We sell demonstration models to schools and science shops, and want a desktop Stirling (hot-air) engine model that also makes its own electric light.
Teachers need to show heat becoming motion and motion becoming electricity on one small stand.

1. It runs from a small alcohol flame, with no battery or mains. The parts that take part in the air cycle must be seen moving.
2. Steady speed is at least 1,000 rpm with the light on. It must stand 1,500 rpm.
3. The light is white, and should show from about 700 rpm so that a weak start is still rewarded.
4. It fits our existing carton, 200 × 100 × 95 mm clear inside, fully assembled.
5. Mass is at most 450 g, because it is posted singly.
6. A hand resting on the wheel with 20 N must not bend or tip anything.
7. The lamp holds at most 10 ml of fuel. It must not slide about in use, and must lift out for filling without disturbing the engine.
8. It runs without oil. Pupils handle it, and oil near a flame is unwelcome.
9. Routine cleaning, and replacing parts that wear within a school year, need no tools.
10. Use is indoors on a table, at 15 to 30 °C.
11. We expect to sell 10,000 a year. The factory cost, packed, should stay under US$20.

The maker is a general model and instrument firm. It has sheet-metal, turning, milling, woodworking and finishing departments and an electronics bench. Regular suppliers do castings, plastic mouldings, springs, glassware, plating, printed parts and standard hardware.

---

**What the flame has to pay for**

A flame this small gives little shaft work, so friction and heat leaks matter more than strength. I assume a hot end of 300 °C, a cold end of 50 °C and a peak of 0.3 bar above the room.

- Piston force: 0.03 N/mm² × 113 mm² = 3.4 N.
- Push on a closed 15 mm hot tube: 0.03 × 177 = 5.3 N.
- Abuse: 20 N down on the wheel.

**Two cylinders, lying down**

| Layout | Result |
|---|---|
| Two working pistons, one hot | The hot piston needs a close, sealed fit at 300 °C, beyond silicone or FKM rings. Rejected. |
| Displacer and piston on one axis | A 4 mm rod through a piston core of about 9 mm leaves 2.5 mm each side for the piston's own joint. Rejected. |
| Displacer and piston side by side | Only the displacer is hot, and both motions are in view. Chosen. |

Stood upright, the engine would measure 166 mm from hot end to wheel rim, against 95 mm in the carton. It therefore lies along the base. The lamp sets the shaft height: 31.8 mm of lamp, 0.7 mm to lift it out and 7.5 mm of tube radius put the axis 40 mm above the board.

**Moving enough air**

The power piston has a 12 mm bore and 9 mm stroke, and sweeps 1.02 cm³. The displacer is 12.4 mm across with a 12.8 mm stroke, and sweeps 1.55 cm³, or 1.52 times as much. It leads by 90°. It runs in a 13.4 mm glass bore with 0.5 mm round it, and 0.8 and 1.1 mm at its ends.

The displacer hangs on one rod. A brass guide 22.5 mm long, bored 0.04 mm over the rod, lets its far end droop about 0.04 × 47/22.5 + 0.02 = 0.10 mm, so it stays off the glass if the O-rings hold the tube straight. The tube's seat alone, with 0.2 mm play over 10 mm, would not, and must be made closer if the tube tips.

**Sealing without oil**

A ground glass piston with 0.03 mm play runs dry in a precision glass cylinder, and the two grow together. A brass piston would want oil. The stainless displacer rod runs dry in its brass guide. O-rings seal the static joints and hold the glass by friction, so the tubes pull out by hand.

**One casting between the cylinders**

A Y-shaped zinc frame carries the bearings on one arm and the cylinder head on the other. Cooler and cylinder holder clamp to opposite sides of the head with two shared M3 screws, and air crosses through a 3 mm port. Milling this shape from plate would cost machine time on every piece. At 10,000 a year a die is the better way to the cost target, and only seats and holes are cut.

**Keeping it turning**

The aluminium wheel is 55 mm across. Its rim alone stores ½ × 8.7×10⁻⁶ kg·m² × (105 rad/s)² = 48 mJ at 1,000 rpm, about four times my estimate of 11 mJ of work a turn. A radius over 28.7 mm would stop the piston drawing straight out.

Both connecting rods are the same stamping. With a soft outer collar pulled off, a rod swings sideways off its crank pin. That frees the belt or the piston without tools.

**Light against speed**

A belt steps up from 17.9 mm pitch diameter to 8.3 mm, or 2.16 : 1. The bought generator gives 4 V at 3,000 rpm, so 1,000 rpm at the engine gives about 2.9 V. White LEDs start at about 2.7 V, or 940 rpm.

Light from 700 rpm would need 2.9 : 1. At 1,000 rpm the LEDs would then ask for about 0.1 W. I estimate 8 mJ a turn of friction, which leaves 3 mJ × 16.7 turns/s = 0.05 W. The engine would be held below 1,000 rpm, so I keep the lower ratio and miss the 700 rpm aim. Before release a smaller pulley and a shorter belt must give 2.9 : 1, and a resistor in series with the LEDs must keep what the generator takes from the shaft at 1,000 rpm, its own losses included, under 0.05 W. The generator must then stand 2.9 × 1,500 = 4,350 rpm, which its maker must confirm, and the resistor must also protect the LEDs from the 5.8 V it gives there. First light is to be tested, as 700 rpm gives only 4 × 2.9 × 700/3,000 = 2.7 V.

**A base that can be posted**

The parts above the base weigh about 210 g. An aluminium plate needs about 8 mm to hide the nut, and weighs 180 × 90 × 8 mm × 2.7 = 350 g, which breaks the mass limit. Beech 14 mm thick weighs about 150 g.

**Materials and processes**

| Pieces | Material | Process and what it asks |
|---|---|---|
| Base | beech | routed, stained, varnished; cutter radii, flat recess |
| Frame | zinc | die cast, machined, tumbled; middle parting, draft, cored foot |
| Cooler, cylinder holder | aluminium 6061 | turned, then milled; bores in line |
| Displacer, plug, piston core, wick holder | aluminium 6061 | turned, the core also milled; plain bores and grooves |
| Flywheel, crank disc | aluminium 6061 | turned, drilled, tapped, the wheel also milled and tumbled; a straight way to each set screw |
| Rod guide, pulley | brass C360 | turned from bar |
| Shaft, displacer rod | stainless 303 | turned, milled, ground |
| Connecting rods | stainless 304 | stamped, eyes finished, tumbled |
| Generator cradle | ABS | moulded; even walls, draft |
| LED cover | polycarbonate | moulded; draft |
| LED board | FR4 | etched and assembled |
| Collars | silicone | cut from tube |

Bought: glass tubes, glass piston, lamp jar, wick, generator, two 4 × 9 × 4 flanged bearings, O-rings, belt, dowel pins, screws, washer, nut and feet.

**Order of assembly**

1. Press the bearings into the frame. Fit the feet, and screw the frame to the base.
2. Slide in the shaft. Fit wheel and disc on their flats, a quarter turn apart.
3. Screw down the cradle. Cement in the generator with its pulley, board and cover, then stretch on the belt.
4. Push the port seals into the head. Build the piston and cylinder on the holder, offer it to the head and pass both screws through.
5. Draw on the cooler, with its guide and seals. Hang the second rod, pass the displacer rod through the guide from the hot side, and pin it.
6. Push in the hot tube and set the lamp in its recess.

**Check against the brief**

| Need | Verdict |
|---|---|
| 1 Flame only, motion visible | No battery and visible motion: met, as both cylinders are glass. That this flame drives it isn't shown, and is to be tested |
| 2 1,000 rpm lit; stand 1,500 | To be tested; the work margin is thin |
| 3 White light from 700 rpm | Missed: about 940 rpm |
| 4 Carton | Met: 180 × 90 × 83.5 mm in 200 × 100 × 95 mm; the snuffer must fit in too |
| 5 450 g | Met: about 360 g |
| 6 20 N on the wheel | Met by calculation. At the wheel's outer face: shaft 20 × 10/6.2 = 32 MPa, frame arm under 20 MPa (both yield near 200 MPa), nearer bearing 45 N (static rating about 180 N), frame screw 20 × 25/17.8 = 28 N (beech bears 7 MPa × 54 mm² = 380 N under its washer). The load falls inside the feet |
| 7 Lamp | Met: 8 ml, in a 4.5 mm recess that leaves it 2.5 mm of play each way; lifts out with 0.7 mm to spare, as long as the wick stands no more than 6 mm out and the jar keeps to its 20.5 mm height |
| 8 No oil | Met by design; wear to be tested |
| 9 No tools | Met for belt, piston, displacer, glass and wick; bearings, rod guide and generator need tools. That these last a school year isn't shown: any that wears out sooner in tests must be made to change by hand |
| 10 Indoor use | To be tested at 30 °C, where the cooler is weakest |
| 11 Under US$20 | Not shown: parts, work and packing must be costed before release; the casting, shared rod and stock glass serve it |

**Trade-offs and open points**

- The aluminium displacer is light and quick to turn, but conducts heat to the cold end. Output falls as the cooler warms. A heat balance must bear out the 50 °C I assume, or the cooler needs more fins.
- The cylinder screws stand 14 mm apart beside flats only 11.9 mm wide on the cooler and 9.6 mm on the holder, so cooler and holder must be squared as they are tightened.
- The hot tube is held against 5.3 N by O-ring friction alone. This is to be tested hot, but no engine may be sold without a wire bail that runs along the tube's sides, ties it to the cooler and unhooks by hand.
- Zinc beside the frame screw's well is only about 0.7 mm thick; the caster must confirm that it fills.
- The lamp has no cap, so leftover fuel evaporates. It must be sold with one thin enough for the capped lamp to pass under the tube. The 0.7 + 4.5 = 5.2 mm free above the 6 mm of wick let no cap on in place, so a long-handled snuffer that closes round the wick from both sides must come too, and the lamp is never moved alight.

The model does not yet have these changes: it still has the 2.16 : 1 pulley and belt, and lacks the LED resistor, the wire bail, the lamp cap and the snuffer.

design.py (build123d, millimetres) builds the pieces and their assembly, and ends with product, the parts list, where each made piece names the folder of its shop programs. Its other words: bodies: what moves as one, the first standing still; joins: how the copies of a body hold; joints: a tree, each at 0 in the pose drawn; holds_by: the pair that keeps a setting, or hand, or load; loops: pins that close a linkage; couples: gears, screws, belts and cables; order: each copy with the way it comes from, and how far; show: about six seconds of the product at work; gas: the working gas of a hot-air engine; in_place: wound, tied or threaded where it sits; yearly: how many are made in a year; spec: the ratings, loads, sizes and flows of such a product; tolerances: datums, sizes and fits that matter, by piece. Part 1 of 2:

FILE: design.py
"""Desktop gamma Stirling engine with a belt-driven LED generator."""
from math import acos, atan2, cos, degrees, hypot, radians, sin, sqrt, tan

from build123d import *


# Base
BASE_L, BASE_W, BASE_T = 180, 90, 14
FIELD_INSET, FIELD_H, FIELD_R = 7, 1.5, 1
EDGE_R, CORNER_R, UNDER_R = 6, 2, 1.5
FOOT_D, FOOT_H, FOOT_INSET = 12, 2, 7.5
RECESS_D = 35
RECESS_DEPTH = 4.5  # the lamp lifts out with its wick clear of the hot tube
NUT_BORE, NUT_DEPTH, WASHER_T = 10, 7, 0.8  # for an ISO 7093 washer and an ISO 10511 nut
SCREW_HOLE, SCREW_BORE, SCREW_DEPTH = 2.4, 5, 7.5  # under the cradle
TOP = FOOT_H + BASE_T

# Layout
FRAME_X, FRAME_Y = 19.5, 2.5
REACH, RISE = 43, 40  # from the middle of the frame's sole to the shaft, and to the head
OFFSET = 16  # from the frame's middle plane to each cylinder's axis
LAMP_X = -63.5
GEN_X, GEN_RISE = 21, 17
CRADLE_Y = -25
POWER_ANGLE, PHASE = 263, 90  # where the power crank stands, and the displacer's lead
POWER_THROW = 4.5  # crank radius
DISPLACER_THROW = 6.4
M3, M3_DRILL, M3_CLEAR, M3_BORE = 3, 2.5, 3.4, 6  # for ISO 4762 and ISO 4026 screws
PRESS = 0.02  # interference of pins and spigots up to 3 mm

# Frame
FRAME_T, ARM_T, ARM_W, ARM_ROOT, DRAFT = 10, 4.5, 11.5, 8, 1.5
CROTCH_T = 7.5  # leaves the belt a way past the pulley's end
CROTCH_H, CROTCH_R, STUB_R, BLEND_R, CAST_R = 12, 19, 16.5, 2.3, 0.5
SOLE_L, SOLE_W, PLINTH_L, PLINTH_H = 35.5, 12.4, 26, 10
BOSS_D, FORK_GAP, FORK_DEPTH = 16, 2.8, 11
HEAD_L, HEAD_H, HEAD_CORNER, HEAD_EDGE = 11, 20, 2, 0.5
SCREW_PITCH, PORT_D = 14, 3  # cylinder screws and air port
M3_CLOSE = 3.2  # ISO 273 fine holes, so that these screws locate holder and cooler
SEAL_BORE, SEAL_DEPTH = 6.9, 1.2  # seats that grip 4 x 1.5 O-rings by their outside
WELL_D, BOLT_SEAT = M3_BORE, 12  # the screw's well in the crotch gives its head more play than its shank has
PEG_D, PEG_L, PEG_PITCH, PEG_HOLE = 3, 3, 29, 3.3  # pegs that keep the frame from turning
CORE_FROM, CORE_TO, CORE_W, CORE_ROOF = 3.8, 11, 4.8, 1.8  # pockets in the sole
RELIEF_D, RELIEF_AT, RELIEF_DEPTH = 4, 17.5, 5.5  # cored holes behind the crotch, so that it casts sound
ARM_ANGLE = degrees(atan2(RISE - ARM_ROOT, REACH))
HEAD_ANGLE = 180 - ARM_ANGLE + 1.5  # this arm meets the head a little below its middle
SIDE = OFFSET - FRAME_T / 2  # from a cylinder's axis to its flat

# Cooler, hot tube and displacer
COOLER_D, COOLER_L, COOLER_EDGE = 25, 20, 1.3
FIN_GROOVES, FIN_GROOVE_W = (11.6, 16), 3  # from the front face
TUBE_D, TUBE_BORE, TUBE_L = 15, 13.4, 48
TUBE_SEAT_D, TUBE_SEAT_L = 15.2, 10
CORD, GLAND_W, GLAND_DEPTH = 1.5, 2, 1.2  # grooves for O-rings of 1.5 cord
TUBE_SEALS = (13.2, 17)  # from the front face
COOLER_WALL, DUCT_D, DUCT_AT = 9, 2.5, 5.3  # front wall and the duct through it
TAP_DEPTH = 8.5
GUIDE_D, GUIDE_COLLAR, GUIDE_CONE, GUIDE_STEP_D, GUIDE_NOSE_D, GUIDE_L = 11.5, 4.5, 2, 9, 8, 13.5
GUIDE_SEAT, GUIDE_PRESS, GUIDE_BAND = 6, 0.025, 0.006  # H7/s7: always tight, and the thin bush leaves the rod its play
CAN_D, CAN_L = 12.4, 32.5
CAN_BORE, CAN_DEPTH, CAN_SEAT = 10.6, 26.5, 10.8  # the wall is 0.9, and 0.8 round the plug
PLUG_D, PLUG_L, PLUG_RIM = CAN_SEAT + 0.035, 4, 1
KNURL_L = 2  # plug and spigot run warm: a plain land seals each, a knurl behind it holds; knurls are drawn plain
ROD_D, ROD_L, ROD_PLAY = 4, 44, 0.04  # ROD_L runs from the wrist pin to the shoulder
ROD_TIP = 3
ROD_SPIGOT = 3

# Power cylinder
HOLDER_D, HOLDER_EDGE = 24, 1.2
HOLDER_SEAT = 13  # from the flat to the screw heads
GLASS_D, BORE, GLASS_L = 15, 12, 35
SPIGOT_D, SPIGOT_L, SPIGOT_SEALS = 11.8, 8, (2.3, 5.5)
PISTON_L, PISTON_BORE, PISTON_PLAY = 16, 9, 0.03
WRIST_AT, CORE_L = 11.5, 14.5  # from the piston's crown
CORE_D, PISTON_SEALS = 8.8, (2.2, 5.6)  # two O-rings carry the glass, so that the warm core grows freely inside it
CROWN_D, CROWN_T = 10.5, 0.8  # the glass is pushed up to this flange
BEVEL = 0.3  # on the cut ends of the glass tubes, to climb the O-rings

# Crank train
LINK_L, LINK_T, BIG_END, BIG_END_R, SMALL_END, LINK_TAPER = 53, 1, 7, 2.5, 4.4, 33
LINK_HOLES = ((7.2, 3.4), (13.2, 2.8))  # distance from the crank pin, diameter
PIN_D = 2  # ISO 8734 hardened pins
PIN_SEAT, WRIST_HOLE = PIN_D - PRESS, PIN_D + 0.03  # crank pins are pressed in, wrist pins slide in by hand
CRANK_PIN_L, WRIST_PIN_L, PIN_SUNK = 10, 8, 5
EYE_D, SLOT_W = PIN_D + 0.1, 1.5  # eyes and small end's slot let a rod swing sideways off its crank pin
SLOT_PAST = 3.5  # the slot's depth past the pin
COLLAR_D, COLLAR_BORE, COLLAR_L = 3, 1.8, 1.3  # clear tubing each side of a big end and of the displacer's fork
SHAFT_D, SHAFT_L = 4, 28
FLAT_DEPTH, FLAT_L = 0.4, 4  # flats under the set screws
BEARING_D, BEARING_W, FLANGE_D, FLANGE_T, RING_D = 9, 4, 10.3, 1, 5.2  # F684 bearing
BEARING_SEAT, SEAT_LEAD = BEARING_D - 0.01, 0.2  # M7 seat for its outer ring
SHAFT_PLAY = 0.01  # g6: the shaft slides through the inner rings, and flywheel and disc locate it
WHEEL_D, WHEEL_T, RIM_BORE, WEB_T, HUB_D, WEB_R = 55, 7, 46, 2.5, 16, 1.5
WINDOWS, WINDOW_D, WINDOW_AT = 4, 14, 15.8
DISC_D, DISC_T, DISC_SCREW, DISC_GROOVE = 18, 7.2, 2.3, 5  # the last two from its face
SET_SCREW_L, END_PLAY = 5, 0.05
THRUST = (SHAFT_L - FRAME_T) / 2 - FLANGE_T - END_PLAY  # from a shaft end to a thrust face

# Generator
BELT_D, GROOVE_W = 1.5, 1.6  # the soft belt pulls about 0.4 N a strand; its runs bow, and are drawn straight
PULLEY_D, PULLEY_ROOT, PULLEY_L, GROOVE_PITCH = 9.6, 6.8, 4.6, 2
PULLEY_HUB_D, PULLEY_HUB_L, M2, M2_DRILL = 8, 4, 2, 1.6  # an ISO 4026 screw in the hub grips the 2 mm motor shaft
PULLEY_SCREW = (PULLEY_L - GROOVE_PITCH + PULLEY_HUB_L) / 2  # from the belt's groove
GEN_D, GEN_L, GEN_SHAFT = 20, 17.5, 2
GEN_SHAFT_L = 10.8  # the pulley is set flush with its end
CAP_D, CAP_T, CAP_SUNK, LEDGE_BORE = 16.4, 1.5, 2.7, 14.6  # end cap, with a ledge for the board
LEAD_D, LEAD_PITCH, LEAD_OUT = 0.8, 13, 1.2  # its pins stand at the board's edge, where an iron reaches them
KEY_D, KEY_AT, KEY_HOLE = 1.2, 6, 1.5  # its polarity peg lets the board on one way only
COVER_LAP = 1  # the case reaches into the cover
CEMENT = 0.2  # play of the cemented seats in cradle and cover
CRADLE_L, CRADLE_WALL, CRADLE_LIP, CRADLE_FLARE, CRADLE_DRAFT = 13, 1.4, 22, 0.5, 0.6
CRADLE_SCREWS, CRADLE_BOSS, PILOT_D, PILOT_DEPTH = 15, 4.6, 1.7, 7.5
COVER_H, COVER_WALL, COVER_EDGE, LENS_R, LENS_H = 9.5, 1.1, 1.4, 3.7, 1.8
COVER_RIM_D, COVER_RIM_H = 21.2, 0.8  # butts on the cradle, and so sets the pulley in the belt's plane
LEDS, LED_AT = 4, 5  # 5 mm LEDs
BOARD_D, BOARD_T = 16, 1  # its top is level with the back of the case

# Spirit lamp
JAR_D, JAR_H, JAR_WALL, SHOULDER_H, NECK_D = 30, 20.5, 1.4, 17, 11
BURNER_D, BURNER_RIM, BURNER_H, BURNER_TIP = 11, 1.7, 5.3, 6.6
STEM_D, STEM_L, WICK_D, WICK_OUT = 7.8, 10, 5, 6

UP = (Align.CENTER, Align.CENTER, Align.MIN)
DOWN = (Align.CENTER, Align.CENTER, Align.MAX)


def point(d):
    """Length of a 118 degree drill point."""
    return d / 2 / tan(radians(59))


def drilled(d, depth):
    """A blind hole with its drill point, from z = 0 downward."""
    with BuildPart() as hole:
        with BuildSketch(Plane.XZ):
            Polygon((0, 0), (0, -depth - point(d)), (d / 2, -depth), (d / 2, 0), align=None)
        revolve(axis=Axis.Z)
    return hole.part


def rims(part, d, *heights):
    """The circular edges of diameter d at these heights."""
    return [e for e in part.edges().filter_by(GeomType.CIRCLE)
            if abs(2 * e.radius - d) < 1e-3 and any(abs(e.arc_center.Z - z) < 1e-3 for z in heights)]


def make_base():
    with BuildPart() as base:
        Box(BASE_L, BASE_W, BASE_T - FIELD_H, align=UP)
        fillet(base.edges().group_by(Axis.Z)[-1], EDGE_R)
        with BuildSketch():
            RectangleRounded(BASE_L, BASE_W, CORNER_R)
        extrude(amount=BASE_T, mode=Mode.INTERSECT)
        fillet(base.edges().group_by(Axis.Z)[0], UNDER_R)
        Box(BASE_L - 2 * FIELD_INSET, BASE_W - 2 * FIELD_INSET, BASE_T, align=UP)
        fillet(base.edges().group_by(Axis.Z)[-1], FIELD_R)
        with Locations((LAMP_X, FRAME_Y - OFFSET, BASE_T)):
            Hole(RECESS_D / 2, RECESS_DEPTH)
        with Locations((FRAME_X, FRAME_Y, BASE_T)), GridLocations(PEG_PITCH, 0, 2, 1):
            Hole(PEG_HOLE / 2, PEG_L + 1)
        with Locations(Location((FRAME_X, FRAME_Y), (180, 0, 0))):
            CounterBoreHole(M3_CLEAR / 2, NUT_BORE / 2, NUT_DEPTH)
        with Locations(Location((GEN_X, CRADLE_Y), (180, 0, 0))), GridLocations(CRADLE_SCREWS, 0, 2, 1):
            CounterBoreHole(SCREW_HOLE / 2, SCREW_BORE / 2, SCREW_DEPTH)
    return base.part


def sole_cores():
    # Two pockets and the screw's hole rise from the frame's sole
    roof = ARM_ROOT + (ARM_W / 2 - CORE_ROOF) / cos(radians(ARM_ANGLE))
    with BuildPart() as cores:
        with BuildSketch(Plane.ZX), Locations((0, (CORE_FROM + CORE_TO) / 2)):
            RectangleRounded(CORE_W, CORE_TO - CORE_FROM, 1.5)
        extrude(amount=RISE / 2 + CORE_ROOF, taper=DRAFT)
        split(bisect_by=Plane((0, roof, 0), z_dir=Vector(0, -1).rotate(Axis.Z, ARM_ANGLE)))
        mirror(about=Plane.YZ)
        with BuildSketch(Plane.ZX):
            Circle(M3_CLEAR / 2 + 0.3)
        extrude(amount=BOLT_SEAT, taper=DRAFT)
    return cores.part


def bolt_well():
    with BuildPart() as well:
        with BuildSketch(Plane.ZX.offset(BOLT_SEAT)):
            Circle(WELL_D / 2)
        extrude(amount=RISE / 4, taper=-DRAFT)
    return well.part


def fork_gap():
    """The gap between the cheeks of the bearing boss; it widens outward."""
    along = Vector(1, 0).rotate(Axis.Z, ARM_ANGLE)
    with BuildPart() as gap:
        with BuildSketch(Plane.YZ.offset(REACH / 2)), Locations((RISE - 3, 0)):
            Rectangle(2 * ARM_W, FORK_GAP)
        extrude(amount=REACH, taper=-1)
        split(bisect_by=Plane(Vector(REACH, RISE) - along * FORK_DEPTH, z_dir=along))
    return gap.part


def frame_casting():
    """The frame before its holes; x along the base, y up, parted at z = 0."""
    arm_l = hypot(REACH, RISE - ARM_ROOT)
    with BuildPart() as thickness:
        # thin arms, thick at the crotch and at the fork
        Box(4 * REACH, 4 * RISE, ARM_T / 2, align=UP)
        with BuildSketch():
            with Locations((0, CROTCH_H)):
                Circle(CROTCH_R)
            with Locations((REACH, RISE)):
                Circle(STUB_R)
        extrude(amount=FRAME_T / 2 + CAST_R, taper=2 * DRAFT)
        fillet(thickness.edges().filter_by(GeomType.CIRCLE).group_by(Axis.Z)[0], BLEND_R)
        with Locations((0, CROTCH_H, CROTCH_T / 2)):
            Cylinder(CROTCH_R + BLEND_R, FRAME_T, align=UP, mode=Mode.SUBTRACT)
    with BuildPart() as frame:
        # arms and bearing boss
        with BuildSketch() as outline:
            with Locations((0, ARM_ROOT)):
                Circle(ARM_W / 2 + 1)
                for angle in (ARM_ANGLE, HEAD_ANGLE):
                    Rectangle(arm_l, ARM_W, rotation=angle, align=(Align.MIN, Align.CENTER))
            with Locations((REACH, RISE)):
                Circle(BOSS_D / 2)
            fillet(outline.vertices(), 2 * CAST_R)
        extrude(amount=FRAME_T / 2, taper=DRAFT)
        fillet(frame.edges().group_by(Axis.Z)[-1], CAST_R)
        add(thickness.part, mode=Mode.INTERSECT)
        # cylinder head
        with BuildSketch() as head, Locations((-REACH, RISE)):
            Rectangle(HEAD_L, HEAD_H)
            chamfer(head.vertices(), HEAD_CORNER)
        extrude(amount=FRAME_T / 2, taper=DRAFT)
        chamfer(frame.faces().group_by(Axis.Z)[-1].sort_by(Axis.X)[0].edges(), HEAD_EDGE)
        # flared foot
        for height, length, width in ((0, SOLE_L, SOLE_W), (PLINTH_H, PLINTH_L, CROTCH_T)):
            lean = width / 2 * tan(radians(2 * DRAFT))
            with BuildSketch(Plane.ZX.offset(height)) as section:
                Polygon((0, -length / 2), (width / 2, lean - length / 2), (width / 2, length / 2 - lean), (0, length / 2), align=None)
                fillet(section.vertices().group_by(Axis.X)[-1], CAST_R)
        loft(ruled=True)
        mirror(about=Plane.XY)
        with BuildSketch(Plane.XZ), GridLocations(PEG_PITCH, 0, 2, 1):
            Circle(PEG_D / 2)
        extrude(amount=PEG_L, taper=DRAFT)
        with BuildSketch(Plane.XY.offset(-CROTCH_T / 2)), Locations((0, ARM_ROOT)):
            with Locations([Vector(RELIEF_AT, 0).rotate(Axis.Z, angle) for angle in (ARM_ANGLE, HEAD_ANGLE)]):
                Circle(RELIEF_D / 2)
        extrude(amount=RELIEF_DEPTH, taper=2 * DRAFT, mode=Mode.SUBTRACT)
        fillet(frame.edges(Select.LAST).filter_by(GeomType.CIRCLE).group_by(Axis.Z)[-1], 1)
        add([sole_cores(), bolt_well(), fork_gap()], mode=Mode.SUBTRACT)
    return frame.part


def make_frame():
    with BuildPart() as frame:
        add(frame_casting())
        with Locations((REACH, RISE)):
            Hole(BEARING_SEAT / 2)
        chamfer(rims(frame, BEARING_SEAT, -FRAME_T / 2, FRAME_T / 2), SEAT_LEAD)
        with Locations((-REACH, RISE)), GridLocations(0, SCREW_PITCH, 1, 2):
            Hole(M3_CLOSE / 2)
        with Locations((-REACH, RISE, FRAME_T / 2), Location((-REACH, RISE, -FRAME_T / 2), (180, 0, 0))):
            CounterBoreHole(PORT_D / 2, SEAL_BORE / 2, SEAL_DEPTH, FRAME_T / 2)
    return frame.part


def make_cooler():
    """Front face at z = 0, flat toward +y."""
    with BuildPart() as cooler:
        with BuildSketch(Plane.XZ) as section:
            Rectangle(COOLER_D / 2, COOLER_L, align=(Align.MIN, Align.MAX))
            chamfer(section.vertices().group_by(Axis.X)[-1], COOLER_EDGE)
            with Locations([(COOLER_D / 2, -z) for z in FIN_GROOVES]):
                Circle(FIN_GROOVE_W / 2, mode=Mode.SUBTRACT)
            with Locations([(0, -z) for z in TUBE_SEALS]):
                Rectangle(TUBE_D + 2 * GLAND_DEPTH, GLAND_W, mode=Mode.SUBTRACT)
        revolve(axis=Axis.Z)
        with Locations(Location((0, 0, -COOLER_L), (180, 0, 0))):
            CounterBoreHole(TUBE_BORE / 2, TUBE_SEAT_D / 2, TUBE_SEAT_L, COOLER_L - COOLER_WALL)
        Hole(GUIDE_SEAT / 2)
        chamfer(rims(cooler, TUBE_SEAT_D, -COOLER_L), 0.5)
        with Locations((0, SIDE)):
            Box(COOLER_D, COOLER_D, FIN_GROOVES[0], align=(Align.CENTER, Align.MIN, Align.MAX), mode=Mode.SUBTRACT)
        with Locations(Location((0, SIDE, -HEAD_L / 2), (-90, 0, 0))):
            add(drilled(PORT_D, SIDE - DUCT_AT + 0.5), mode=Mode.SUBTRACT)
            with GridLocations(SCREW_PITCH, 0, 2, 1):
                Hole(M3 / 2, TAP_DEPTH)
                add(drilled(M3_DRILL, TAP_DEPTH + 1.5), mode=Mode.SUBTRACT)
        with Locations(Location((0, DUCT_AT, -COOLER_WALL), (180, 0, 0))):
            add(drilled(DUCT_D, COOLER_WALL - HEAD_L / 2 + 0.5), mode=Mode.SUBTRACT)
    return cooler.part


def make_rod_guide():
    """Shoulder at z = 0."""
    with BuildPart() as guide:
        with BuildSketch(Plane.XZ):
            seat, cone = (GUIDE_SEAT + GUIDE_PRESS) / 2, GUIDE_COLLAR + GUIDE_CONE
            Polygon((0, -COOLER_WALL), (seat, -COOLER_WALL), (seat, 0), (GUIDE_D / 2, 0), (GUIDE_D / 2, GUIDE_COLLAR),
                    (GUIDE_STEP_D / 2, cone), (GUIDE_NOSE_D / 2, cone), (GUIDE_NOSE_D / 2, GUIDE_L), (0, GUIDE_L), align=None)
        revolve(axis=Axis.Z)
        chamfer(rims(guide, GUIDE_NOSE_D, GUIDE_L) + rims(guide, 2 * seat, -COOLER_WALL), 0.3)
        Hole(ROD_D / 2)
    return guide.part


def test_tube(d, length):
    """A round-ended cylinder from z = 0 downward."""
    with BuildPart() as tube:
        with BuildSketch(Plane.XZ):
            with BuildLine():
                Polyline((0, -length), (0, 0), (d / 2, 0), (d / 2, d / 2 - length))
                RadiusArc((d / 2, d / 2 - length), (0, -length), d / 2)
            make_face()
        revolve(axis=Axis.Z)
    return tube.part


def make_hot_tube():
    with BuildPart() as tube:
        add(test_tube(TUBE_D, TUBE_L))
        add(test_tube(TUBE_BORE, TUBE_L - (TUBE_D - TUBE_BORE) / 2), mode=Mode.SUBTRACT)
        chamfer(rims(tube, TUBE_D, 0), BEVEL)
    return tube.part


def make_displacer():
    """Mouth at z = 0."""
    with BuildPart() as can:
        add(test_tube(CAN_D, CAN_L))
        add(drilled(CAN_BORE, CAN_DEPTH), mode=Mode.SUBTRACT)
        Hole(CAN_SEAT / 2, PLUG_L + 1)
    return can.part


def make_displacer_plug():
    # Shuts the displacer and grips its rod
    with BuildPart() as plug:
        Cylinder(CAN_D / 2, PLUG_RIM, align=UP)
        Cylinder(PLUG_D / 2, PLUG_L, align=DOWN)
        chamfer(rims(plug, PLUG_D, -PLUG_L), 0.3)
        Hole(ROD_SPIGOT / 2)
    return plug.part


def make_displacer_rod():
    """Wrist pin at the origin, along y."""
    end = -ROD_L - PLUG_RIM - PLUG_L
    with BuildPart() as rod:
        with Locations((0, 0, ROD_TIP)):
            Cylinder((ROD_D - ROD_PLAY) / 2, ROD_TIP + ROD_L, align=DOWN)
            Cylinder((ROD_SPIGOT + PRESS) / 2, ROD_TIP - end, align=DOWN)
        chamfer(rims(rod, ROD_D - ROD_PLAY, ROD_TIP) + rims(rod, ROD_SPIGOT + PRESS, end), 0.2)
        with Locations((0, 0, -SLOT_PAST)):
            Box(2 * ROD_D, SLOT_W, ROD_L, align=UP, mode=Mode.SUBTRACT)
        with Locations(Plane.XZ):
            Hole(WRIST_HOLE / 2)
    return rod.part


def make_cylinder_holder():
    """Front face at z = 0, flat toward -y."""
    with BuildPart() as holder:
        Cylinder(HOLDER_D / 2, HEAD_L, align=DOWN)
        chamfer(holder.edges().filter_by(GeomType.CIRCLE), HOLDER_EDGE)
        Cylinder(SPIGOT_D / 2, SPIGOT_L, align=UP)
        chamfer(rims(holder, SPIGOT_D, SPIGOT_L), 0.4)
        with BuildSketch(Plane.XZ), Locations([(BORE / 2, z) for z in SPIGOT_SEALS]):
            Rectangle(2 * GLAND_DEPTH, GLAND_W)
        revolve(axis=Axis.Z, mode=Mode.SUBTRACT)
        split(bisect_by=Plane.ZX.offset(-SIDE))
        with Locations((0, 0, SPIGOT_L)):
            add(drilled(PORT_D + 1, SPIGOT_L + HEAD_L / 2 + PORT_D / 2), mode=Mode.SUBTRACT)
        with Locations(Location((0, -SIDE, -HEAD_L / 2), (90, 0, 0))):
            Hole(PORT_D / 2, SIDE)
        with Locations(Location((0, HOLDER_D / 2, -HEAD_L / 2), (-90, 0, 0))), GridLocations(SCREW_PITCH, 0, 2, 1):
            CounterBoreHole(M3_CLOSE / 2, M3_BORE / 2, HOLDER_D / 2 + SIDE - HOLDER_SEAT)
    return holder.part


def sleeve(d, bore, length):
    with BuildPart() as tube:
        Cylinder(d / 2, length, align=UP)
        Hole(bore / 2)
    return tube.part


def glass_tube(d, bore, length):
    with BuildPart() as tube:
        add(sleeve(d, bore, length))
        chamfer(tube.edges().filter_by(GeomType.CIRCLE), BEVEL)
    return tube.part

def make_piston_core():
    # Shuts the glass piston and carries the wrist pin; the glass begins at z = 0
    with BuildPart() as core:
        Cylinder(CROWN_D / 2, CROWN_T, align=DOWN)
        Cylinder(CORE_D / 2, CORE_L, align=UP)
        chamfer(rims(core, CORE_D, CORE_L), 0.3)
        with BuildSketch(Plane.XZ), Locations([(PISTON_BORE / 2, z) for z in PISTON_SEALS]):
            Rectangle(2 * GLAND_DEPTH, GLAND_W)
        revolve(axis=Axis.Z, mode=Mode.SUBTRACT)
        with Locations((0, 0, WRIST_AT - SLOT_PAST)):
            Box(BORE, SLOT_W, CORE_L, align=UP, mode=Mode.SUBTRACT)
        with Locations(Location((0, 0, WRIST_AT), (90, 0, 0))):
            Hole(WRIST_HOLE / 2)
    return core.part


def make_connecting_rod():
    """Big end at the origin, small end along +x."""
    with BuildPart() as link:
        with BuildSketch() as outline:
            Rectangle(BIG_END / 2, BIG_END, align=(Align.MAX, Align.CENTER))
            fillet(outline.vertices().group_by(Axis.X)[0], BIG_END_R)
            Polygon((0, -BIG_END / 2), (LINK_TAPER, -SMALL_END / 2), (LINK_L, -SMALL_END / 2),
                    (LINK_L, SMALL_END / 2), (LINK_TAPER, SMALL_END / 2), (0, BIG_END / 2), align=None)
            with Locations((LINK_L, 0)):
                Circle(SMALL_END / 2)
            for x, d in ((0, EYE_D), (LINK_L, EYE_D), *LINK_HOLES):
                with Locations((x, 0)):
                    Circle(d / 2, mode=Mode.SUBTRACT)
        extrude(amount=LINK_T / 2, both=True)
    return link.part


def make_collar():
    return sleeve(COLLAR_D, COLLAR_BORE, COLLAR_L)


def make_shaft():
    """The flywheel's flat faces -x, and the crank disc's is a quarter turn on."""
    with BuildPart() as shaft:
        Cylinder((SHAFT_D - SHAFT_PLAY) / 2, SHAFT_L)
        chamfer(shaft.edges().filter_by(GeomType.CIRCLE), 0.2)
        for z, angle in ((WHEEL_T / 2 - SHAFT_L / 2, 180), (SHAFT_L / 2 - DISC_SCREW, 180 - PHASE)):
            with Locations((0, 0, z)), PolarLocations(SHAFT_D / 2, 1, angle):
                Box(2 * FLAT_DEPTH, SHAFT_D, FLAT_L, mode=Mode.SUBTRACT)
    return shaft.part


def make_flywheel():
    """Outer face at z = 0, crank pin toward +x, set screw from -x."""
    with BuildPart() as wheel:
        with BuildSketch(Plane.XZ) as section:
            Rectangle(WHEEL_D / 2, WHEEL_T, align=Align.MIN)
            with Locations(((RIM_BORE + HUB_D) / 4, 0), ((RIM_BORE + HUB_D) / 4, WHEEL_T)):
                RectangleRounded((RIM_BORE - HUB_D) / 2, WHEEL_T - WEB_T, WEB_R, mode=Mode.SUBTRACT)
            Rectangle(RING_D / 2, THRUST, align=Align.MIN)
        revolve(axis=Axis.Z)
        chamfer(rims(wheel, WHEEL_D, 0, WHEEL_T) + rims(wheel, RIM_BORE, 0, WHEEL_T), 0.5)
        Hole(SHAFT_D / 2)
        with PolarLocations(WINDOW_AT, WINDOWS):
            Hole(WINDOW_D / 2)
        with Locations(Location((POWER_THROW, 0), (180, 0, 0))):
            add(drilled(PIN_SEAT, PIN_SUNK + 0.5), mode=Mode.SUBTRACT)
        with Locations(Location((-WHEEL_D / 2, 0, WHEEL_T / 2), (0, -90, 0))):
            add(drilled(M3_CLEAR, (WHEEL_D - HUB_D) / 2), mode=Mode.SUBTRACT)
            Hole(M3 / 2, WHEEL_D / 2)
    return wheel.part


def make_crank_disc():
    """Outer face at z = 0, crank pin toward +x, set screw from -x."""
    with BuildPart() as disc:
        Cylinder(DISC_D / 2, DISC_T, align=DOWN)
        chamfer(disc.edges().filter_by(GeomType.CIRCLE), 0.3)
        Cylinder(RING_D / 2, THRUST, align=DOWN)
        with Locations((0, 0, -DISC_GROOVE)):
            Torus(DISC_D / 2, GROOVE_W / 2, mode=Mode.SUBTRACT)
        Hole(SHAFT_D / 2)
        with Locations((DISPLACER_THROW, 0)):
            add(drilled(PIN_SEAT, PIN_SUNK + 0.5), mode=Mode.SUBTRACT)
        with Locations(Location((-DISC_D / 2, 0, -DISC_SCREW), (0, -90, 0))):
            Hole(M3 / 2, DISC_D / 2)
    return disc.part


def make_pulley():
    """The belt's groove at z = 0, hub toward +z."""
    with BuildPart() as pulley:
        with BuildSketch(Plane.XZ):
            with Locations((0, -(PULLEY_L + GROOVE_PITCH) / 2)):
                Rectangle(PULLEY_D / 2, PULLEY_L, align=Align.MIN)
                Rectangle(PULLEY_HUB_D / 2, PULLEY_L + PULLEY_HUB_L, align=Align.MIN)
            with Locations((PULLEY_ROOT / 2, 0), (PULLEY_ROOT / 2, -GROOVE_PITCH)):
                SlotOverall(PULLEY_D, GROOVE_W, align=(Align.MIN, Align.CENTER), mode=Mode.SUBTRACT)
        revolve(axis=Axis.Z)
        Hole(GEN_SHAFT / 2)
        with Locations(Location((0, PULLEY_HUB_D / 2, PULLEY_SCREW), (-90, 0, 0))):
            Hole(M2 / 2, PULLEY_HUB_D / 2)
    return pulley.part


def make_belt():
    """Round the crank disc at the origin and the pulley along +x."""
    big, small = (DISC_D - GROOVE_W + BELT_D) / 2, (PULLEY_ROOT + BELT_D) / 2
    span = hypot(FRAME_X + REACH - GEN_X, RISE - GEN_RISE)
    wrap = degrees(acos((big - small) / span))
    with BuildPart() as belt:
        with BuildLine() as path:
            disc = CenterArc((0, 0), big, wrap, 360 - 2 * wrap)
            pulley = CenterArc((span, 0), small, -wrap, 2 * wrap)
            Line(disc @ 1, pulley @ 0)
            Line(pulley @ 1, disc @ 0)
        with BuildSketch(Plane(disc @ 0, z_dir=disc % 0)):
            Circle(BELT_D / 2)
        sweep(path=path.wire())
    return belt.part


def make_cradle():
    """x along the base, y up, parted at z = 0."""
    outer = (GEN_D + CEMENT) / 2 + CRADLE_WALL
    lip = Vector(GEN_D, 0).rotate(Axis.Z, CRADLE_LIP)
    with BuildPart() as cradle:
        with BuildSketch():
            with Locations((0, GEN_RISE)):
                Circle(outer)
                Rectangle(2 * outer, GEN_RISE + 1, align=(Align.CENTER, Align.MAX))
                Circle((GEN_D + CEMENT) / 2, mode=Mode.SUBTRACT)
                Polygon((0, 0), (lip.X, lip.Y), (0, GEN_D), (-lip.X, lip.Y), align=None, mode=Mode.SUBTRACT)
        extrude(amount=CRADLE_L / 2, taper=CRADLE_DRAFT)
        # pockets each side of a middle web
        with BuildSketch(Plane.XY.offset(CRADLE_L / 2)) as pocket:
            with Locations((0, CRADLE_WALL)):
                Rectangle(GEN_D + CEMENT, GEN_RISE - CRADLE_WALL, align=(Align.CENTER, Align.MIN))
            with Locations((0, GEN_RISE)):
                Circle(outer, mode=Mode.SUBTRACT)
            fillet(pocket.vertices(), 0.6)
        extrude(amount=(CRADLE_WALL - CRADLE_L) / 2, taper=CRADLE_DRAFT, mode=Mode.SUBTRACT)
        fillet(cradle.faces().filter_by(Plane.XY).sort_by(Axis.Z)[1].edges(), 0.4)
        with BuildSketch():
            Rectangle(2 * (outer + CRADLE_FLARE), 2 * CRADLE_WALL - 0.2)
        extrude(amount=CRADLE_L / 2 + CRADLE_FLARE, taper=CRADLE_DRAFT)
        mirror(about=Plane.XY)
        split(bisect_by=Plane.ZX)
        # screw bosses, up to the saddle
        with Locations([Location((x * CRADLE_SCREWS / 2, 0), (-90, 0, 0)) for x in (-1, 1)]):
            Cylinder(CRADLE_BOSS / 2, GEN_RISE - outer / 2, align=UP)
            Cylinder(PILOT_D / 2, PILOT_DEPTH, align=UP, mode=Mode.SUBTRACT)
        with BuildSketch(), Locations((0, GEN_RISE)):
            Circle((GEN_D + CEMENT) / 2)
        extrude(amount=CRADLE_L / 2, taper=-CRADLE_DRAFT, both=True, mode=Mode.SUBTRACT)
    return cradle.part


def make_generator_case():
    """Back at z = 0, shaft toward -z."""
    with BuildPart() as case:
        Cylinder(GEN_D / 2, GEN_L, align=DOWN)
        fillet(rims(case, GEN_D, -GEN_L), 2)
        Cylinder((GEN_D - CEMENT) / 2 - COVER_WALL, COVER_LAP, align=UP)
        with Locations((0, 0, COVER_LAP)):
            Hole(CAP_D / 2, GEN_L - 1)
        Hole(GEN_SHAFT / 2 + 0.03)
    return case.part


def make_generator_cap():
    """Floor at z = 0."""
    with BuildPart() as cap:
        add(sleeve(CAP_D, LEDGE_BORE, CAP_SUNK - BOARD_T))
        Cylinder(CAP_D / 2, CAP_T, align=DOWN)
        with GridLocations(LEAD_PITCH, 0, 2, 1):
            Cylinder(LEAD_D / 2, CAP_SUNK + LEAD_OUT, align=UP)
        with Locations((0, KEY_AT)):
            Cylinder(KEY_D / 2, CAP_SUNK, align=UP)
    return cap.part


def make_generator_rotor():
    with BuildPart() as rotor:
        with Locations((0, 0, -CAP_SUNK - CAP_T - 0.2)):
            Cylinder(CAP_D / 2 - 0.5, GEN_L - CAP_SUNK - CAP_T - 2.4, align=DOWN)
            fillet(rotor.edges().filter_by(GeomType.CIRCLE), 2)
            Cylinder(GEN_SHAFT / 2, GEN_L + GEN_SHAFT_L - CAP_SUNK - CAP_T - 0.2, align=DOWN)
    return rotor.part


def make_led_board():
    with BuildPart() as board:
        Cylinder(BOARD_D / 2, BOARD_T, align=UP)
        with GridLocations(LEAD_PITCH, 0, 2, 1):
            Hole(LEAD_D / 2 + 0.1)
        with Locations((0, KEY_AT)):
            Hole(KEY_HOLE / 2)
    return board.part


def cover_shape(wall):
    """The cover's outside, or with a wall its inside: a drafted cup with a lens over each LED."""
    with BuildPart() as shape:
        with BuildSketch():
            Circle(GEN_D / 2 - wall)
        extrude(amount=COVER_H - wall, taper=1)
        fillet(shape.edges().group_by(Axis.Z)[-1], COVER_EDGE - wall)
        with Locations((0, 0, COVER_H + LENS_H - LENS_R)), PolarLocations(LED_AT, LEDS, 180 / LEDS):
            Sphere(LENS_R - wall)
        if not wall:
            Cylinder(COVER_RIM_D / 2, COVER_RIM_H, align=UP)
    return shape.part


def make_led_cover():
    with BuildPart() as cover:
        add(cover_shape(0))
        add(cover_shape(COVER_WALL), mode=Mode.SUBTRACT)
    return cover.part


def make_lamp_jar():
    with BuildPart() as jar:
        for wall, mode in ((0, Mode.ADD), (JAR_WALL, Mode.SUBTRACT)):
            r, neck, shoulder = JAR_D / 2 - wall, NECK_D / 2 - wall, SHOULDER_H - wall
            with BuildSketch(Plane.XZ) as section:
                Polygon((0, wall), (r, wall), (r, shoulder - 1), (neck, shoulder + 0.5), (neck, JAR_H), (0, JAR_H), align=None)
                for corner, radius in (((r, wall), 2.5 - wall), ((r, shoulder), 5 - wall), ((neck, shoulder), 1.5 + wall)):
                    fillet(section.vertices().sort_by_distance(corner)[0], radius)
            revolve(axis=Axis.Z, mode=mode)
    return jar.part


def make_wick_holder():
    """Its flange lies on the jar's neck at z = 0."""
    with BuildPart() as holder:
        with BuildSketch(Plane.XZ):
            Polygon((0, -STEM_L), (STEM_D / 2, -STEM_L), (STEM_D / 2, 0), (BURNER_D / 2, 0), (BURNER_D / 2, BURNER_RIM),
                    (BURNER_TIP / 2, BURNER_H), (0, BURNER_H), align=None)
        revolve(axis=Axis.Z)
        chamfer(rims(holder, STEM_D, -STEM_L), 0.3)
        Hole(WICK_D / 2)
    return holder.part


def make_wick():
    """Hangs from the holder's tip at z = 0 and curls along the jar's floor."""
    drop = BURNER_H + JAR_H - JAR_WALL - WICK_D / 2 - 0.5
    with BuildPart() as wick:
        with BuildLine(Plane.XZ):
            FilletPolyline((0, 0), (0, -drop), (JAR_D / 2 - 4, -drop), radius=WICK_D + 1)
        with BuildSketch():
            Circle(WICK_D / 2 + 0.04)
        sweep()
        Cone(WICK_D / 2 + 0.04, WICK_D * 0.8, WICK_OUT, align=UP)
        fillet(wick.edges().group_by(Axis.Z)[-1], 1.2)
    return wick.part


def make_bearing_outer():
    """The flange bears on z = 0."""
    with BuildPart() as ring:
        Cylinder(FLANGE_D / 2, FLANGE_T, align=UP)
        Cylinder(BEARING_D / 2, BEARING_W - FLANGE_T, align=DOWN)
        Hole(RING_D / 2 + 0.25)
    return ring.part


def make_o_ring(bore):
    with BuildPart() as ring:
        Torus((bore + CORD) / 2, CORD / 2)
    return ring.part


def make_foot():
    with BuildPart() as foot:
        Cone(0.42 * FOOT_D, FOOT_D / 2, FOOT_H, align=DOWN)
    return foot.part


def socket(flats, depth, top):
    with BuildPart() as key:
        with BuildSketch(Plane.XY.offset(top)):
            RegularPolygon(flats / 2, 6, major_radius=False)
        extrude(amount=-depth)
    return key.part


def make_cap_screw(length):
    with BuildPart() as screw:
        Cylinder(2.75, M3, align=UP)
        Cylinder(M3 / 2, length, align=DOWN)
        chamfer(rims(screw, 5.5, M3) + rims(screw, M3, -length), 0.3)
        add(socket(2.5, 1.65, M3), mode=Mode.SUBTRACT)
    return screw.part


def make_set_screw(d=M3, length=SET_SCREW_L, key=1.5):
    with BuildPart() as screw:
        Cylinder(d / 2, length, align=DOWN)
        chamfer(rims(screw, d, -length), 0.12 * d)
        add(socket(key, 0.4 * length, 0), mode=Mode.SUBTRACT)
    return screw.part


def make_tapping_screw():
    with BuildPart() as screw:
        Cylinder(2.1, 1.8, align=UP)
        fillet(rims(screw, 4.2, 1.8), 0.9)
        Cylinder(1.1, 13, align=DOWN)
        chamfer(rims(screw, 2.2, -13), 0.9)
    return screw.part


def make_nut():
    with BuildPart() as nut:
        add(socket(5.5, 2.4, 2.4))
        Cylinder(2.6, 4, align=UP)
        Hole(M3 / 2)
    return nut.part


def make_pin(length):
    with BuildPart() as pin:
        Cylinder(PIN_D / 2, length, align=UP)
        chamfer(pin.edges().filter_by(GeomType.CIRCLE), 0.2)
    return pin.part


# Places in the assembly
AXIS_Z, SHAFT_X, HEAD_X = TOP + RISE, FRAME_X + REACH, FRAME_X - REACH
FACE_X = HEAD_X + HEAD_L / 2  # front faces of cooler and holder
HOT_Y, POWER_Y = FRAME_Y - OFFSET, FRAME_Y + OFFSET
BELT_Y = FRAME_Y - SHAFT_L / 2 + DISC_GROOVE
GEN_BACK, GEN_Z = CRADLE_Y - CRADLE_L / 2, TOP + GEN_RISE
LAMP_Z = TOP - RECESS_DEPTH


def slider_crank(throw, angle, y):
    """The crank pin's place, the wrist pin's, and the slope of the rod from the first to the second."""
    x, z = throw * cos(radians(angle)), throw * sin(radians(angle))
    run = sqrt(LINK_L**2 - z**2)
    return (SHAFT_X + x, y, AXIS_Z + z), (SHAFT_X + x - run, y, AXIS_Z), degrees(atan2(-z, -run))


HOT_PIN, HOT_WRIST, HOT_SLOPE = slider_crank(DISPLACER_THROW, POWER_ANGLE - PHASE, HOT_Y)
POWER_PIN, POWER_WRIST, POWER_SLOPE = slider_crank(POWER_THROW, POWER_ANGLE, POWER_Y)


def front(x, y, z, turn=0):
    """A piece's z toward the viewer."""
    return Location((x, y, z), (90, 0, turn))


def back(x, y, z):
    """A piece's z away from the viewer."""
    return Location((x, y, z), (-90, 0, 0))


def along(x, y):
    """A piece's z along a cylinder's axis, toward the flywheel."""
    return Location((x, y, AXIS_Z), (0, 90, 0))


if __name__ == "__main__":
    wheel_at = front(SHAFT_X, FRAME_Y + SHAFT_L / 2, AXIS_Z, POWER_ANGLE)
    disc_at = front(SHAFT_X, FRAME_Y - SHAFT_L / 2, AXIS_Z, POWER_ANGLE - PHASE)
    screw_top = SHAFT_D / 2 - FLAT_DEPTH + SET_SCREW_L
    bearings = front(SHAFT_X, FRAME_Y - FRAME_T / 2, AXIS_Z), back(SHAFT_X, FRAME_Y + FRAME_T / 2, AXIS_Z)
    generator = front(GEN_X, GEN_BACK, GEN_Z)
    can = along(HOT_WRIST[0] - ROD_L - PLUG_RIM, HOT_Y)
    piston = along(POWER_WRIST[0] - WRIST_AT, POWER_Y)
    nut_seat = Location((FRAME_X, FRAME_Y, FOOT_H + NUT_DEPTH), (180, 0, 0))
    belt_slope = degrees(atan2(GEN_Z - AXIS_Z, GEN_X - SHAFT_X))
    link = make_connecting_rod()

    assembly = Compound(children=[
        Pos(0, 0, FOOT_H) * make_base(),  # Base-1
        *[Pos(0, 0, FOOT_H) * at * make_foot() for at in GridLocations(BASE_L - 2 * FOOT_INSET, BASE_W - 2 * FOOT_INSET, 2, 2)],  # Foot
        front(FRAME_X, FRAME_Y, TOP) * make_frame(),  # Frame-1
        Pos(FRAME_X, FRAME_Y, TOP + BOLT_SEAT) * make_cap_screw(25),  # Frame screw-1
        nut_seat * sleeve(9, 3.2, WASHER_T),  # Washer-1
        nut_seat * Pos(0, 0, WASHER_T) * make_nut(),  # Nut-1
        *[at * make_bearing_outer() for at in bearings],  # Bearing outer ring
        *[at * Pos(0, 0, FLANGE_T - BEARING_W) * sleeve(RING_D, SHAFT_D, BEARING_W) for at in bearings],  # Bearing inner ring
        front(SHAFT_X, FRAME_Y, AXIS_Z, POWER_ANGLE) * make_shaft(),  # Shaft-1
        wheel_at * make_flywheel(),  # Flywheel-1
        disc_at * make_crank_disc(),  # Crank disc-1
        wheel_at * Location((-screw_top, 0, WHEEL_T / 2), (0, -90, 0)) * make_set_screw(),  # Set screw-1
        disc_at * Location((-screw_top, 0, -DISC_SCREW), (0, -90, 0)) * make_set_screw(),  # Set screw-2
        wheel_at * Pos(POWER_THROW, 0, PIN_SUNK - CRANK_PIN_L) * make_pin(CRANK_PIN_L),  # Crank pin-1
        disc_at * Pos(DISPLACER_THROW, 0, -PIN_SUNK) * make_pin(CRANK_PIN_L),  # Crank pin-2
        *[front(*pin) * Pos(0, 0, side * (width / 2 + 0.1 + COLLAR_L / 2) - COLLAR_L / 2) * make_collar()
          for pin, width in ((POWER_PIN, LINK_T), (HOT_PIN, LINK_T), (HOT_WRIST, ROD_D)) for side in (1, -1)],  # Collar
        front(*POWER_PIN, POWER_SLOPE) * link,  # Connecting rod-1
        front(*HOT_PIN, HOT_SLOPE) * link,  # Connecting rod-2
        *[front(*at) * Pos(0, 0, -WRIST_PIN_L / 2) * make_pin(WRIST_PIN_L) for at in (POWER_WRIST, HOT_WRIST)],  # Wrist pin
        along(FACE_X, HOT_Y) * make_cooler(),  # Cooler-1
        along(FACE_X, HOT_Y) * make_rod_guide(),  # Rod guide-1
        along(FACE_X - COOLER_L + TUBE_SEAT_L, HOT_Y) * make_hot_tube(),  # Hot tube-1
        *[along(FACE_X - at, HOT_Y) * make_o_ring(TUBE_D) for at in TUBE_SEALS],  # Hot tube seal
        along(HOT_WRIST[0], HOT_Y) * make_displacer_rod(),  # Displacer rod-1
        can * make_displacer_plug(),  # Displacer plug-1
        can * make_displacer(),  # Displacer-1
        along(FACE_X, POWER_Y) * make_cylinder_holder(),  # Cylinder holder-1
        *[along(FACE_X + at, POWER_Y) * make_o_ring(9.5) for at in SPIGOT_SEALS],  # Cylinder seal
        along(FACE_X, POWER_Y) * glass_tube(GLASS_D, BORE, GLASS_L),  # Power cylinder-1
        piston * glass_tube(BORE - PISTON_PLAY, PISTON_BORE, PISTON_L),  # Piston-1
        piston * make_piston_core(),  # Piston core-1
        *[piston * Pos(0, 0, at) * make_o_ring(6.5) for at in PISTON_SEALS],  # Piston seal
        *[front(HEAD_X, FRAME_Y + side * (FRAME_T - SEAL_DEPTH) / 2, AXIS_Z) * make_o_ring(4) for side in (-1, 1)],  # Port seal
        *[back(HEAD_X, FRAME_Y + FRAME_T / 2 + HOLDER_SEAT, AXIS_Z + side * SCREW_PITCH / 2) * make_cap_screw(30) for side in (-1, 1)],  # Cylinder screw
        front(GEN_X, CRADLE_Y, TOP) * make_cradle(),  # Cradle-1
        *[Location((GEN_X + side * CRADLE_SCREWS / 2, CRADLE_Y, FOOT_H + SCREW_DEPTH), (180, 0, 0)) * make_tapping_screw() for side in (-1, 1)],  # Cradle screw
        generator * make_generator_case(),  # Generator case-1
        generator * Pos(0, 0, -CAP_SUNK) * make_generator_cap(),  # Generator cap-1
        generator * make_generator_rotor(),  # Generator rotor-1
        generator * Pos(0, 0, -BOARD_T) * make_led_board(),  # LED board-1
        generator * make_led_cover(),  # LED cover-1
        front(GEN_X, BELT_Y, GEN_Z) * make_pulley(),  # Pulley-1
        Pos(GEN_X, BELT_Y - PULLEY_SCREW, GEN_Z + PULLEY_HUB_D / 2) * make_set_screw(M2, (PULLEY_HUB_D - GEN_SHAFT) / 2, 0.9),  # Pulley screw-1
        front(SHAFT_X, BELT_Y, AXIS_Z, belt_slope) * make_belt(),  # Belt-1
        Pos(LAMP_X, HOT_Y, LAMP_Z) * make_lamp_jar(),  # Lamp jar-1

        Pos(LAMP_X, HOT_Y, LAMP_Z + JAR_H) * make_wick_holder(),  # Wick holder-1
        Location((LAMP_X, HOT_Y, LAMP_Z + JAR_H + BURNER_H), (0, 0, 200)) * make_wick(),  # Wick-1
    ])

ALUMINIUM = {"material": "aluminium 6061-T6", "finish": "aluminium"}
BRASS = {"material": "brass C360", "finish": "brass"}
STAINLESS = {"material": "stainless steel 303", "finish": "stainless steel"}
GLASS = {"material": "glass", "finish": "clear"}
HARDENED = {"material": "bearing steel 100Cr6", "finish": "steel"}
BEARING = {"bought": "flanged ball bearing F684ZZ 4 x 9 x 4, radial play MC4", **HARDENED}
GENERATOR = "DC micro generator 4 V 0.2 W at 3000 rpm"
X, Y, Z = (1, 0, 0), (0, 1, 0), (0, 0, 1)
LEFT, NEAR, BELOW = (-1, 0, 0), (0, -1, 0), (0, 0, -1)


def copies(name, count):
    return [f"{name}-{n + 1}" for n in range(count)]


def put(names, way=None, travel=20):
    step = {"put": names if isinstance(names, list) else [names]}
    return step | {"from": way, "travel": travel} if way else step


product = {
    "name": "Stirling engine model with LED generator",
    "yearly": 10000,
    "pieces": {
        "Base": {"folder": "base", "material": "beech", "finish": "#70261f mahogany"},
        "Frame": {"folder": "frame", "material": "zinc", "finish": "zinc"},
        "Cooler": {"folder": "cooler", **ALUMINIUM},
        "Cylinder holder": {"folder": "cylinder_holder", **ALUMINIUM},
        "Displacer": {"folder": "displacer", **ALUMINIUM},
        "Displacer plug": {"folder": "displacer_plug", **ALUMINIUM},
        "Piston core": {"folder": "piston_core", **ALUMINIUM},
        "Flywheel": {"folder": "flywheel", **ALUMINIUM},
        "Crank disc": {"folder": "crank_disc", **ALUMINIUM},
        "Wick holder": {"folder": "wick_holder", **ALUMINIUM},
        "Rod guide": {"folder": "rod_guide", **BRASS},
        "Pulley": {"folder": "pulley", **BRASS},
        "Displacer rod": {"folder": "displacer_rod", **STAINLESS},
        "Shaft": {"folder": "shaft", **STAINLESS},
        "Connecting rod": {"folder": "connecting_rod", "material": "stainless steel 304", "finish": "stainless steel"},
        "Collar": {"folder": "collar", "material": "silicone", "finish": "clear"},
        "Cradle": {"folder": "cradle", "material": "ABS", "finish": "white plastic"},
        "LED cover": {"folder": "led_cover", "material": "PC", "finish": "clear"},
        "LED board": {"folder": "led_board", "material": "FR4", "finish": "#d8dca8 plastic"},
        "Hot tube": {"bought": "borosilicate test tube 15 x 0.8, cut to 48 and bevelled", "grams": 4, **GLASS},
        "Power cylinder": {"bought": "precision-bore glass tube 15 x 12 x 35, ends bevelled", "grams": 5, **GLASS},
        "Piston": {"bought": "ground glass plunger tube 12 x 9 x 16, ends bevelled", "grams": 2, "material": "glass", "finish": "#eceaee plastic"},  # frosted glass
        "Lamp jar": {"bought": "glass spirit lamp jar 8 ml", "grams": 8, **GLASS},
        "Wick": {"bought": "cotton wick 6 mm", "material": "cotton fabric", "finish": "white fabric", "grams": 0.4},
        "Generator case": {"bought": GENERATOR, "material": "PC", "finish": "clear", "grams": 4},
        "Generator cap": {"bought": GENERATOR, "finish": "#4a3d45 plastic", "grams": 1},  # its two pins are tinned brass
        "Generator rotor": {"bought": GENERATOR, "material": "steel", "finish": "copper", "grams": 9},  # copper winding on a steel shaft
        "Belt": {"bought": "round silicone belt 1.5 x 130, 60 Shore A", "material": "silicone", "finish": "#d8101c rubber", "grams": 0.3},
        "Bearing outer ring": BEARING,
        "Bearing inner ring": BEARING,
        "Hot tube seal": {"bought": "ORING 15x1.5", "material": "rubber FKM"},
        "Cylinder seal": {"bought": "ORING 9.5x1.5", "material": "silicone", "finish": "white rubber"},
        "Piston seal": {"bought": "ORING 6.5x1.5", "material": "silicone", "finish": "white rubber"},
        "Port seal": {"bought": "ORING 4x1.5", "material": "silicone"},
        "Crank pin": {"bought": "hardened dowel pin ISO 8734 2 x 10", **HARDENED},
        "Wrist pin": {"bought": "hardened dowel pin ISO 8734 2 x 8", **HARDENED},
        # The set screws and the cylinder screws go in with thread-locker, which is listed as no join
        "Set screw": {"bought": "ISO4026 M3x5"},
        "Pulley screw": {"bought": "ISO4026 M2x3"},
        "Cylinder screw": {"bought": "ISO4762 M3x30", "finish": "stainless steel"},
        "Frame screw": {"bought": "ISO4762 M3x25", "finish": "blackened steel"},
        "Washer": {"bought": "large washer ISO 7093 M3, 3.2 x 9 x 0.8", "material": "steel", "finish": "zinc steel"},
        "Nut": {"bought": "ISO10511 M3"},
        "Cradle screw": {"bought": "TAPPING 2.2x13"},
        "Foot": {"bought": "FOOT 12x2"},
    },
    "bodies": {
        "frame": ["Base-1"],
        "crank": ["Shaft-1", "Flywheel-1", "Crank disc-1", *copies("Set screw", 2), *copies("Crank pin", 2),
                  *copies("Collar", 4), *copies("Bearing inner ring", 2)],
        "power rod": ["Connecting rod-1"],
        "displacer link": ["Connecting rod-2"],
        "piston": ["Piston-1", "Piston core-1", *copies("Piston seal", 2), "Wrist pin-1"],
        "displacer": ["Displacer-1", "Displacer plug-1", "Displacer rod-1", "Wrist pin-2", "Collar-5", "Collar-6"],
        "rotor": ["Generator rotor-1", "Pulley-1", "Pulley screw-1"],
    },
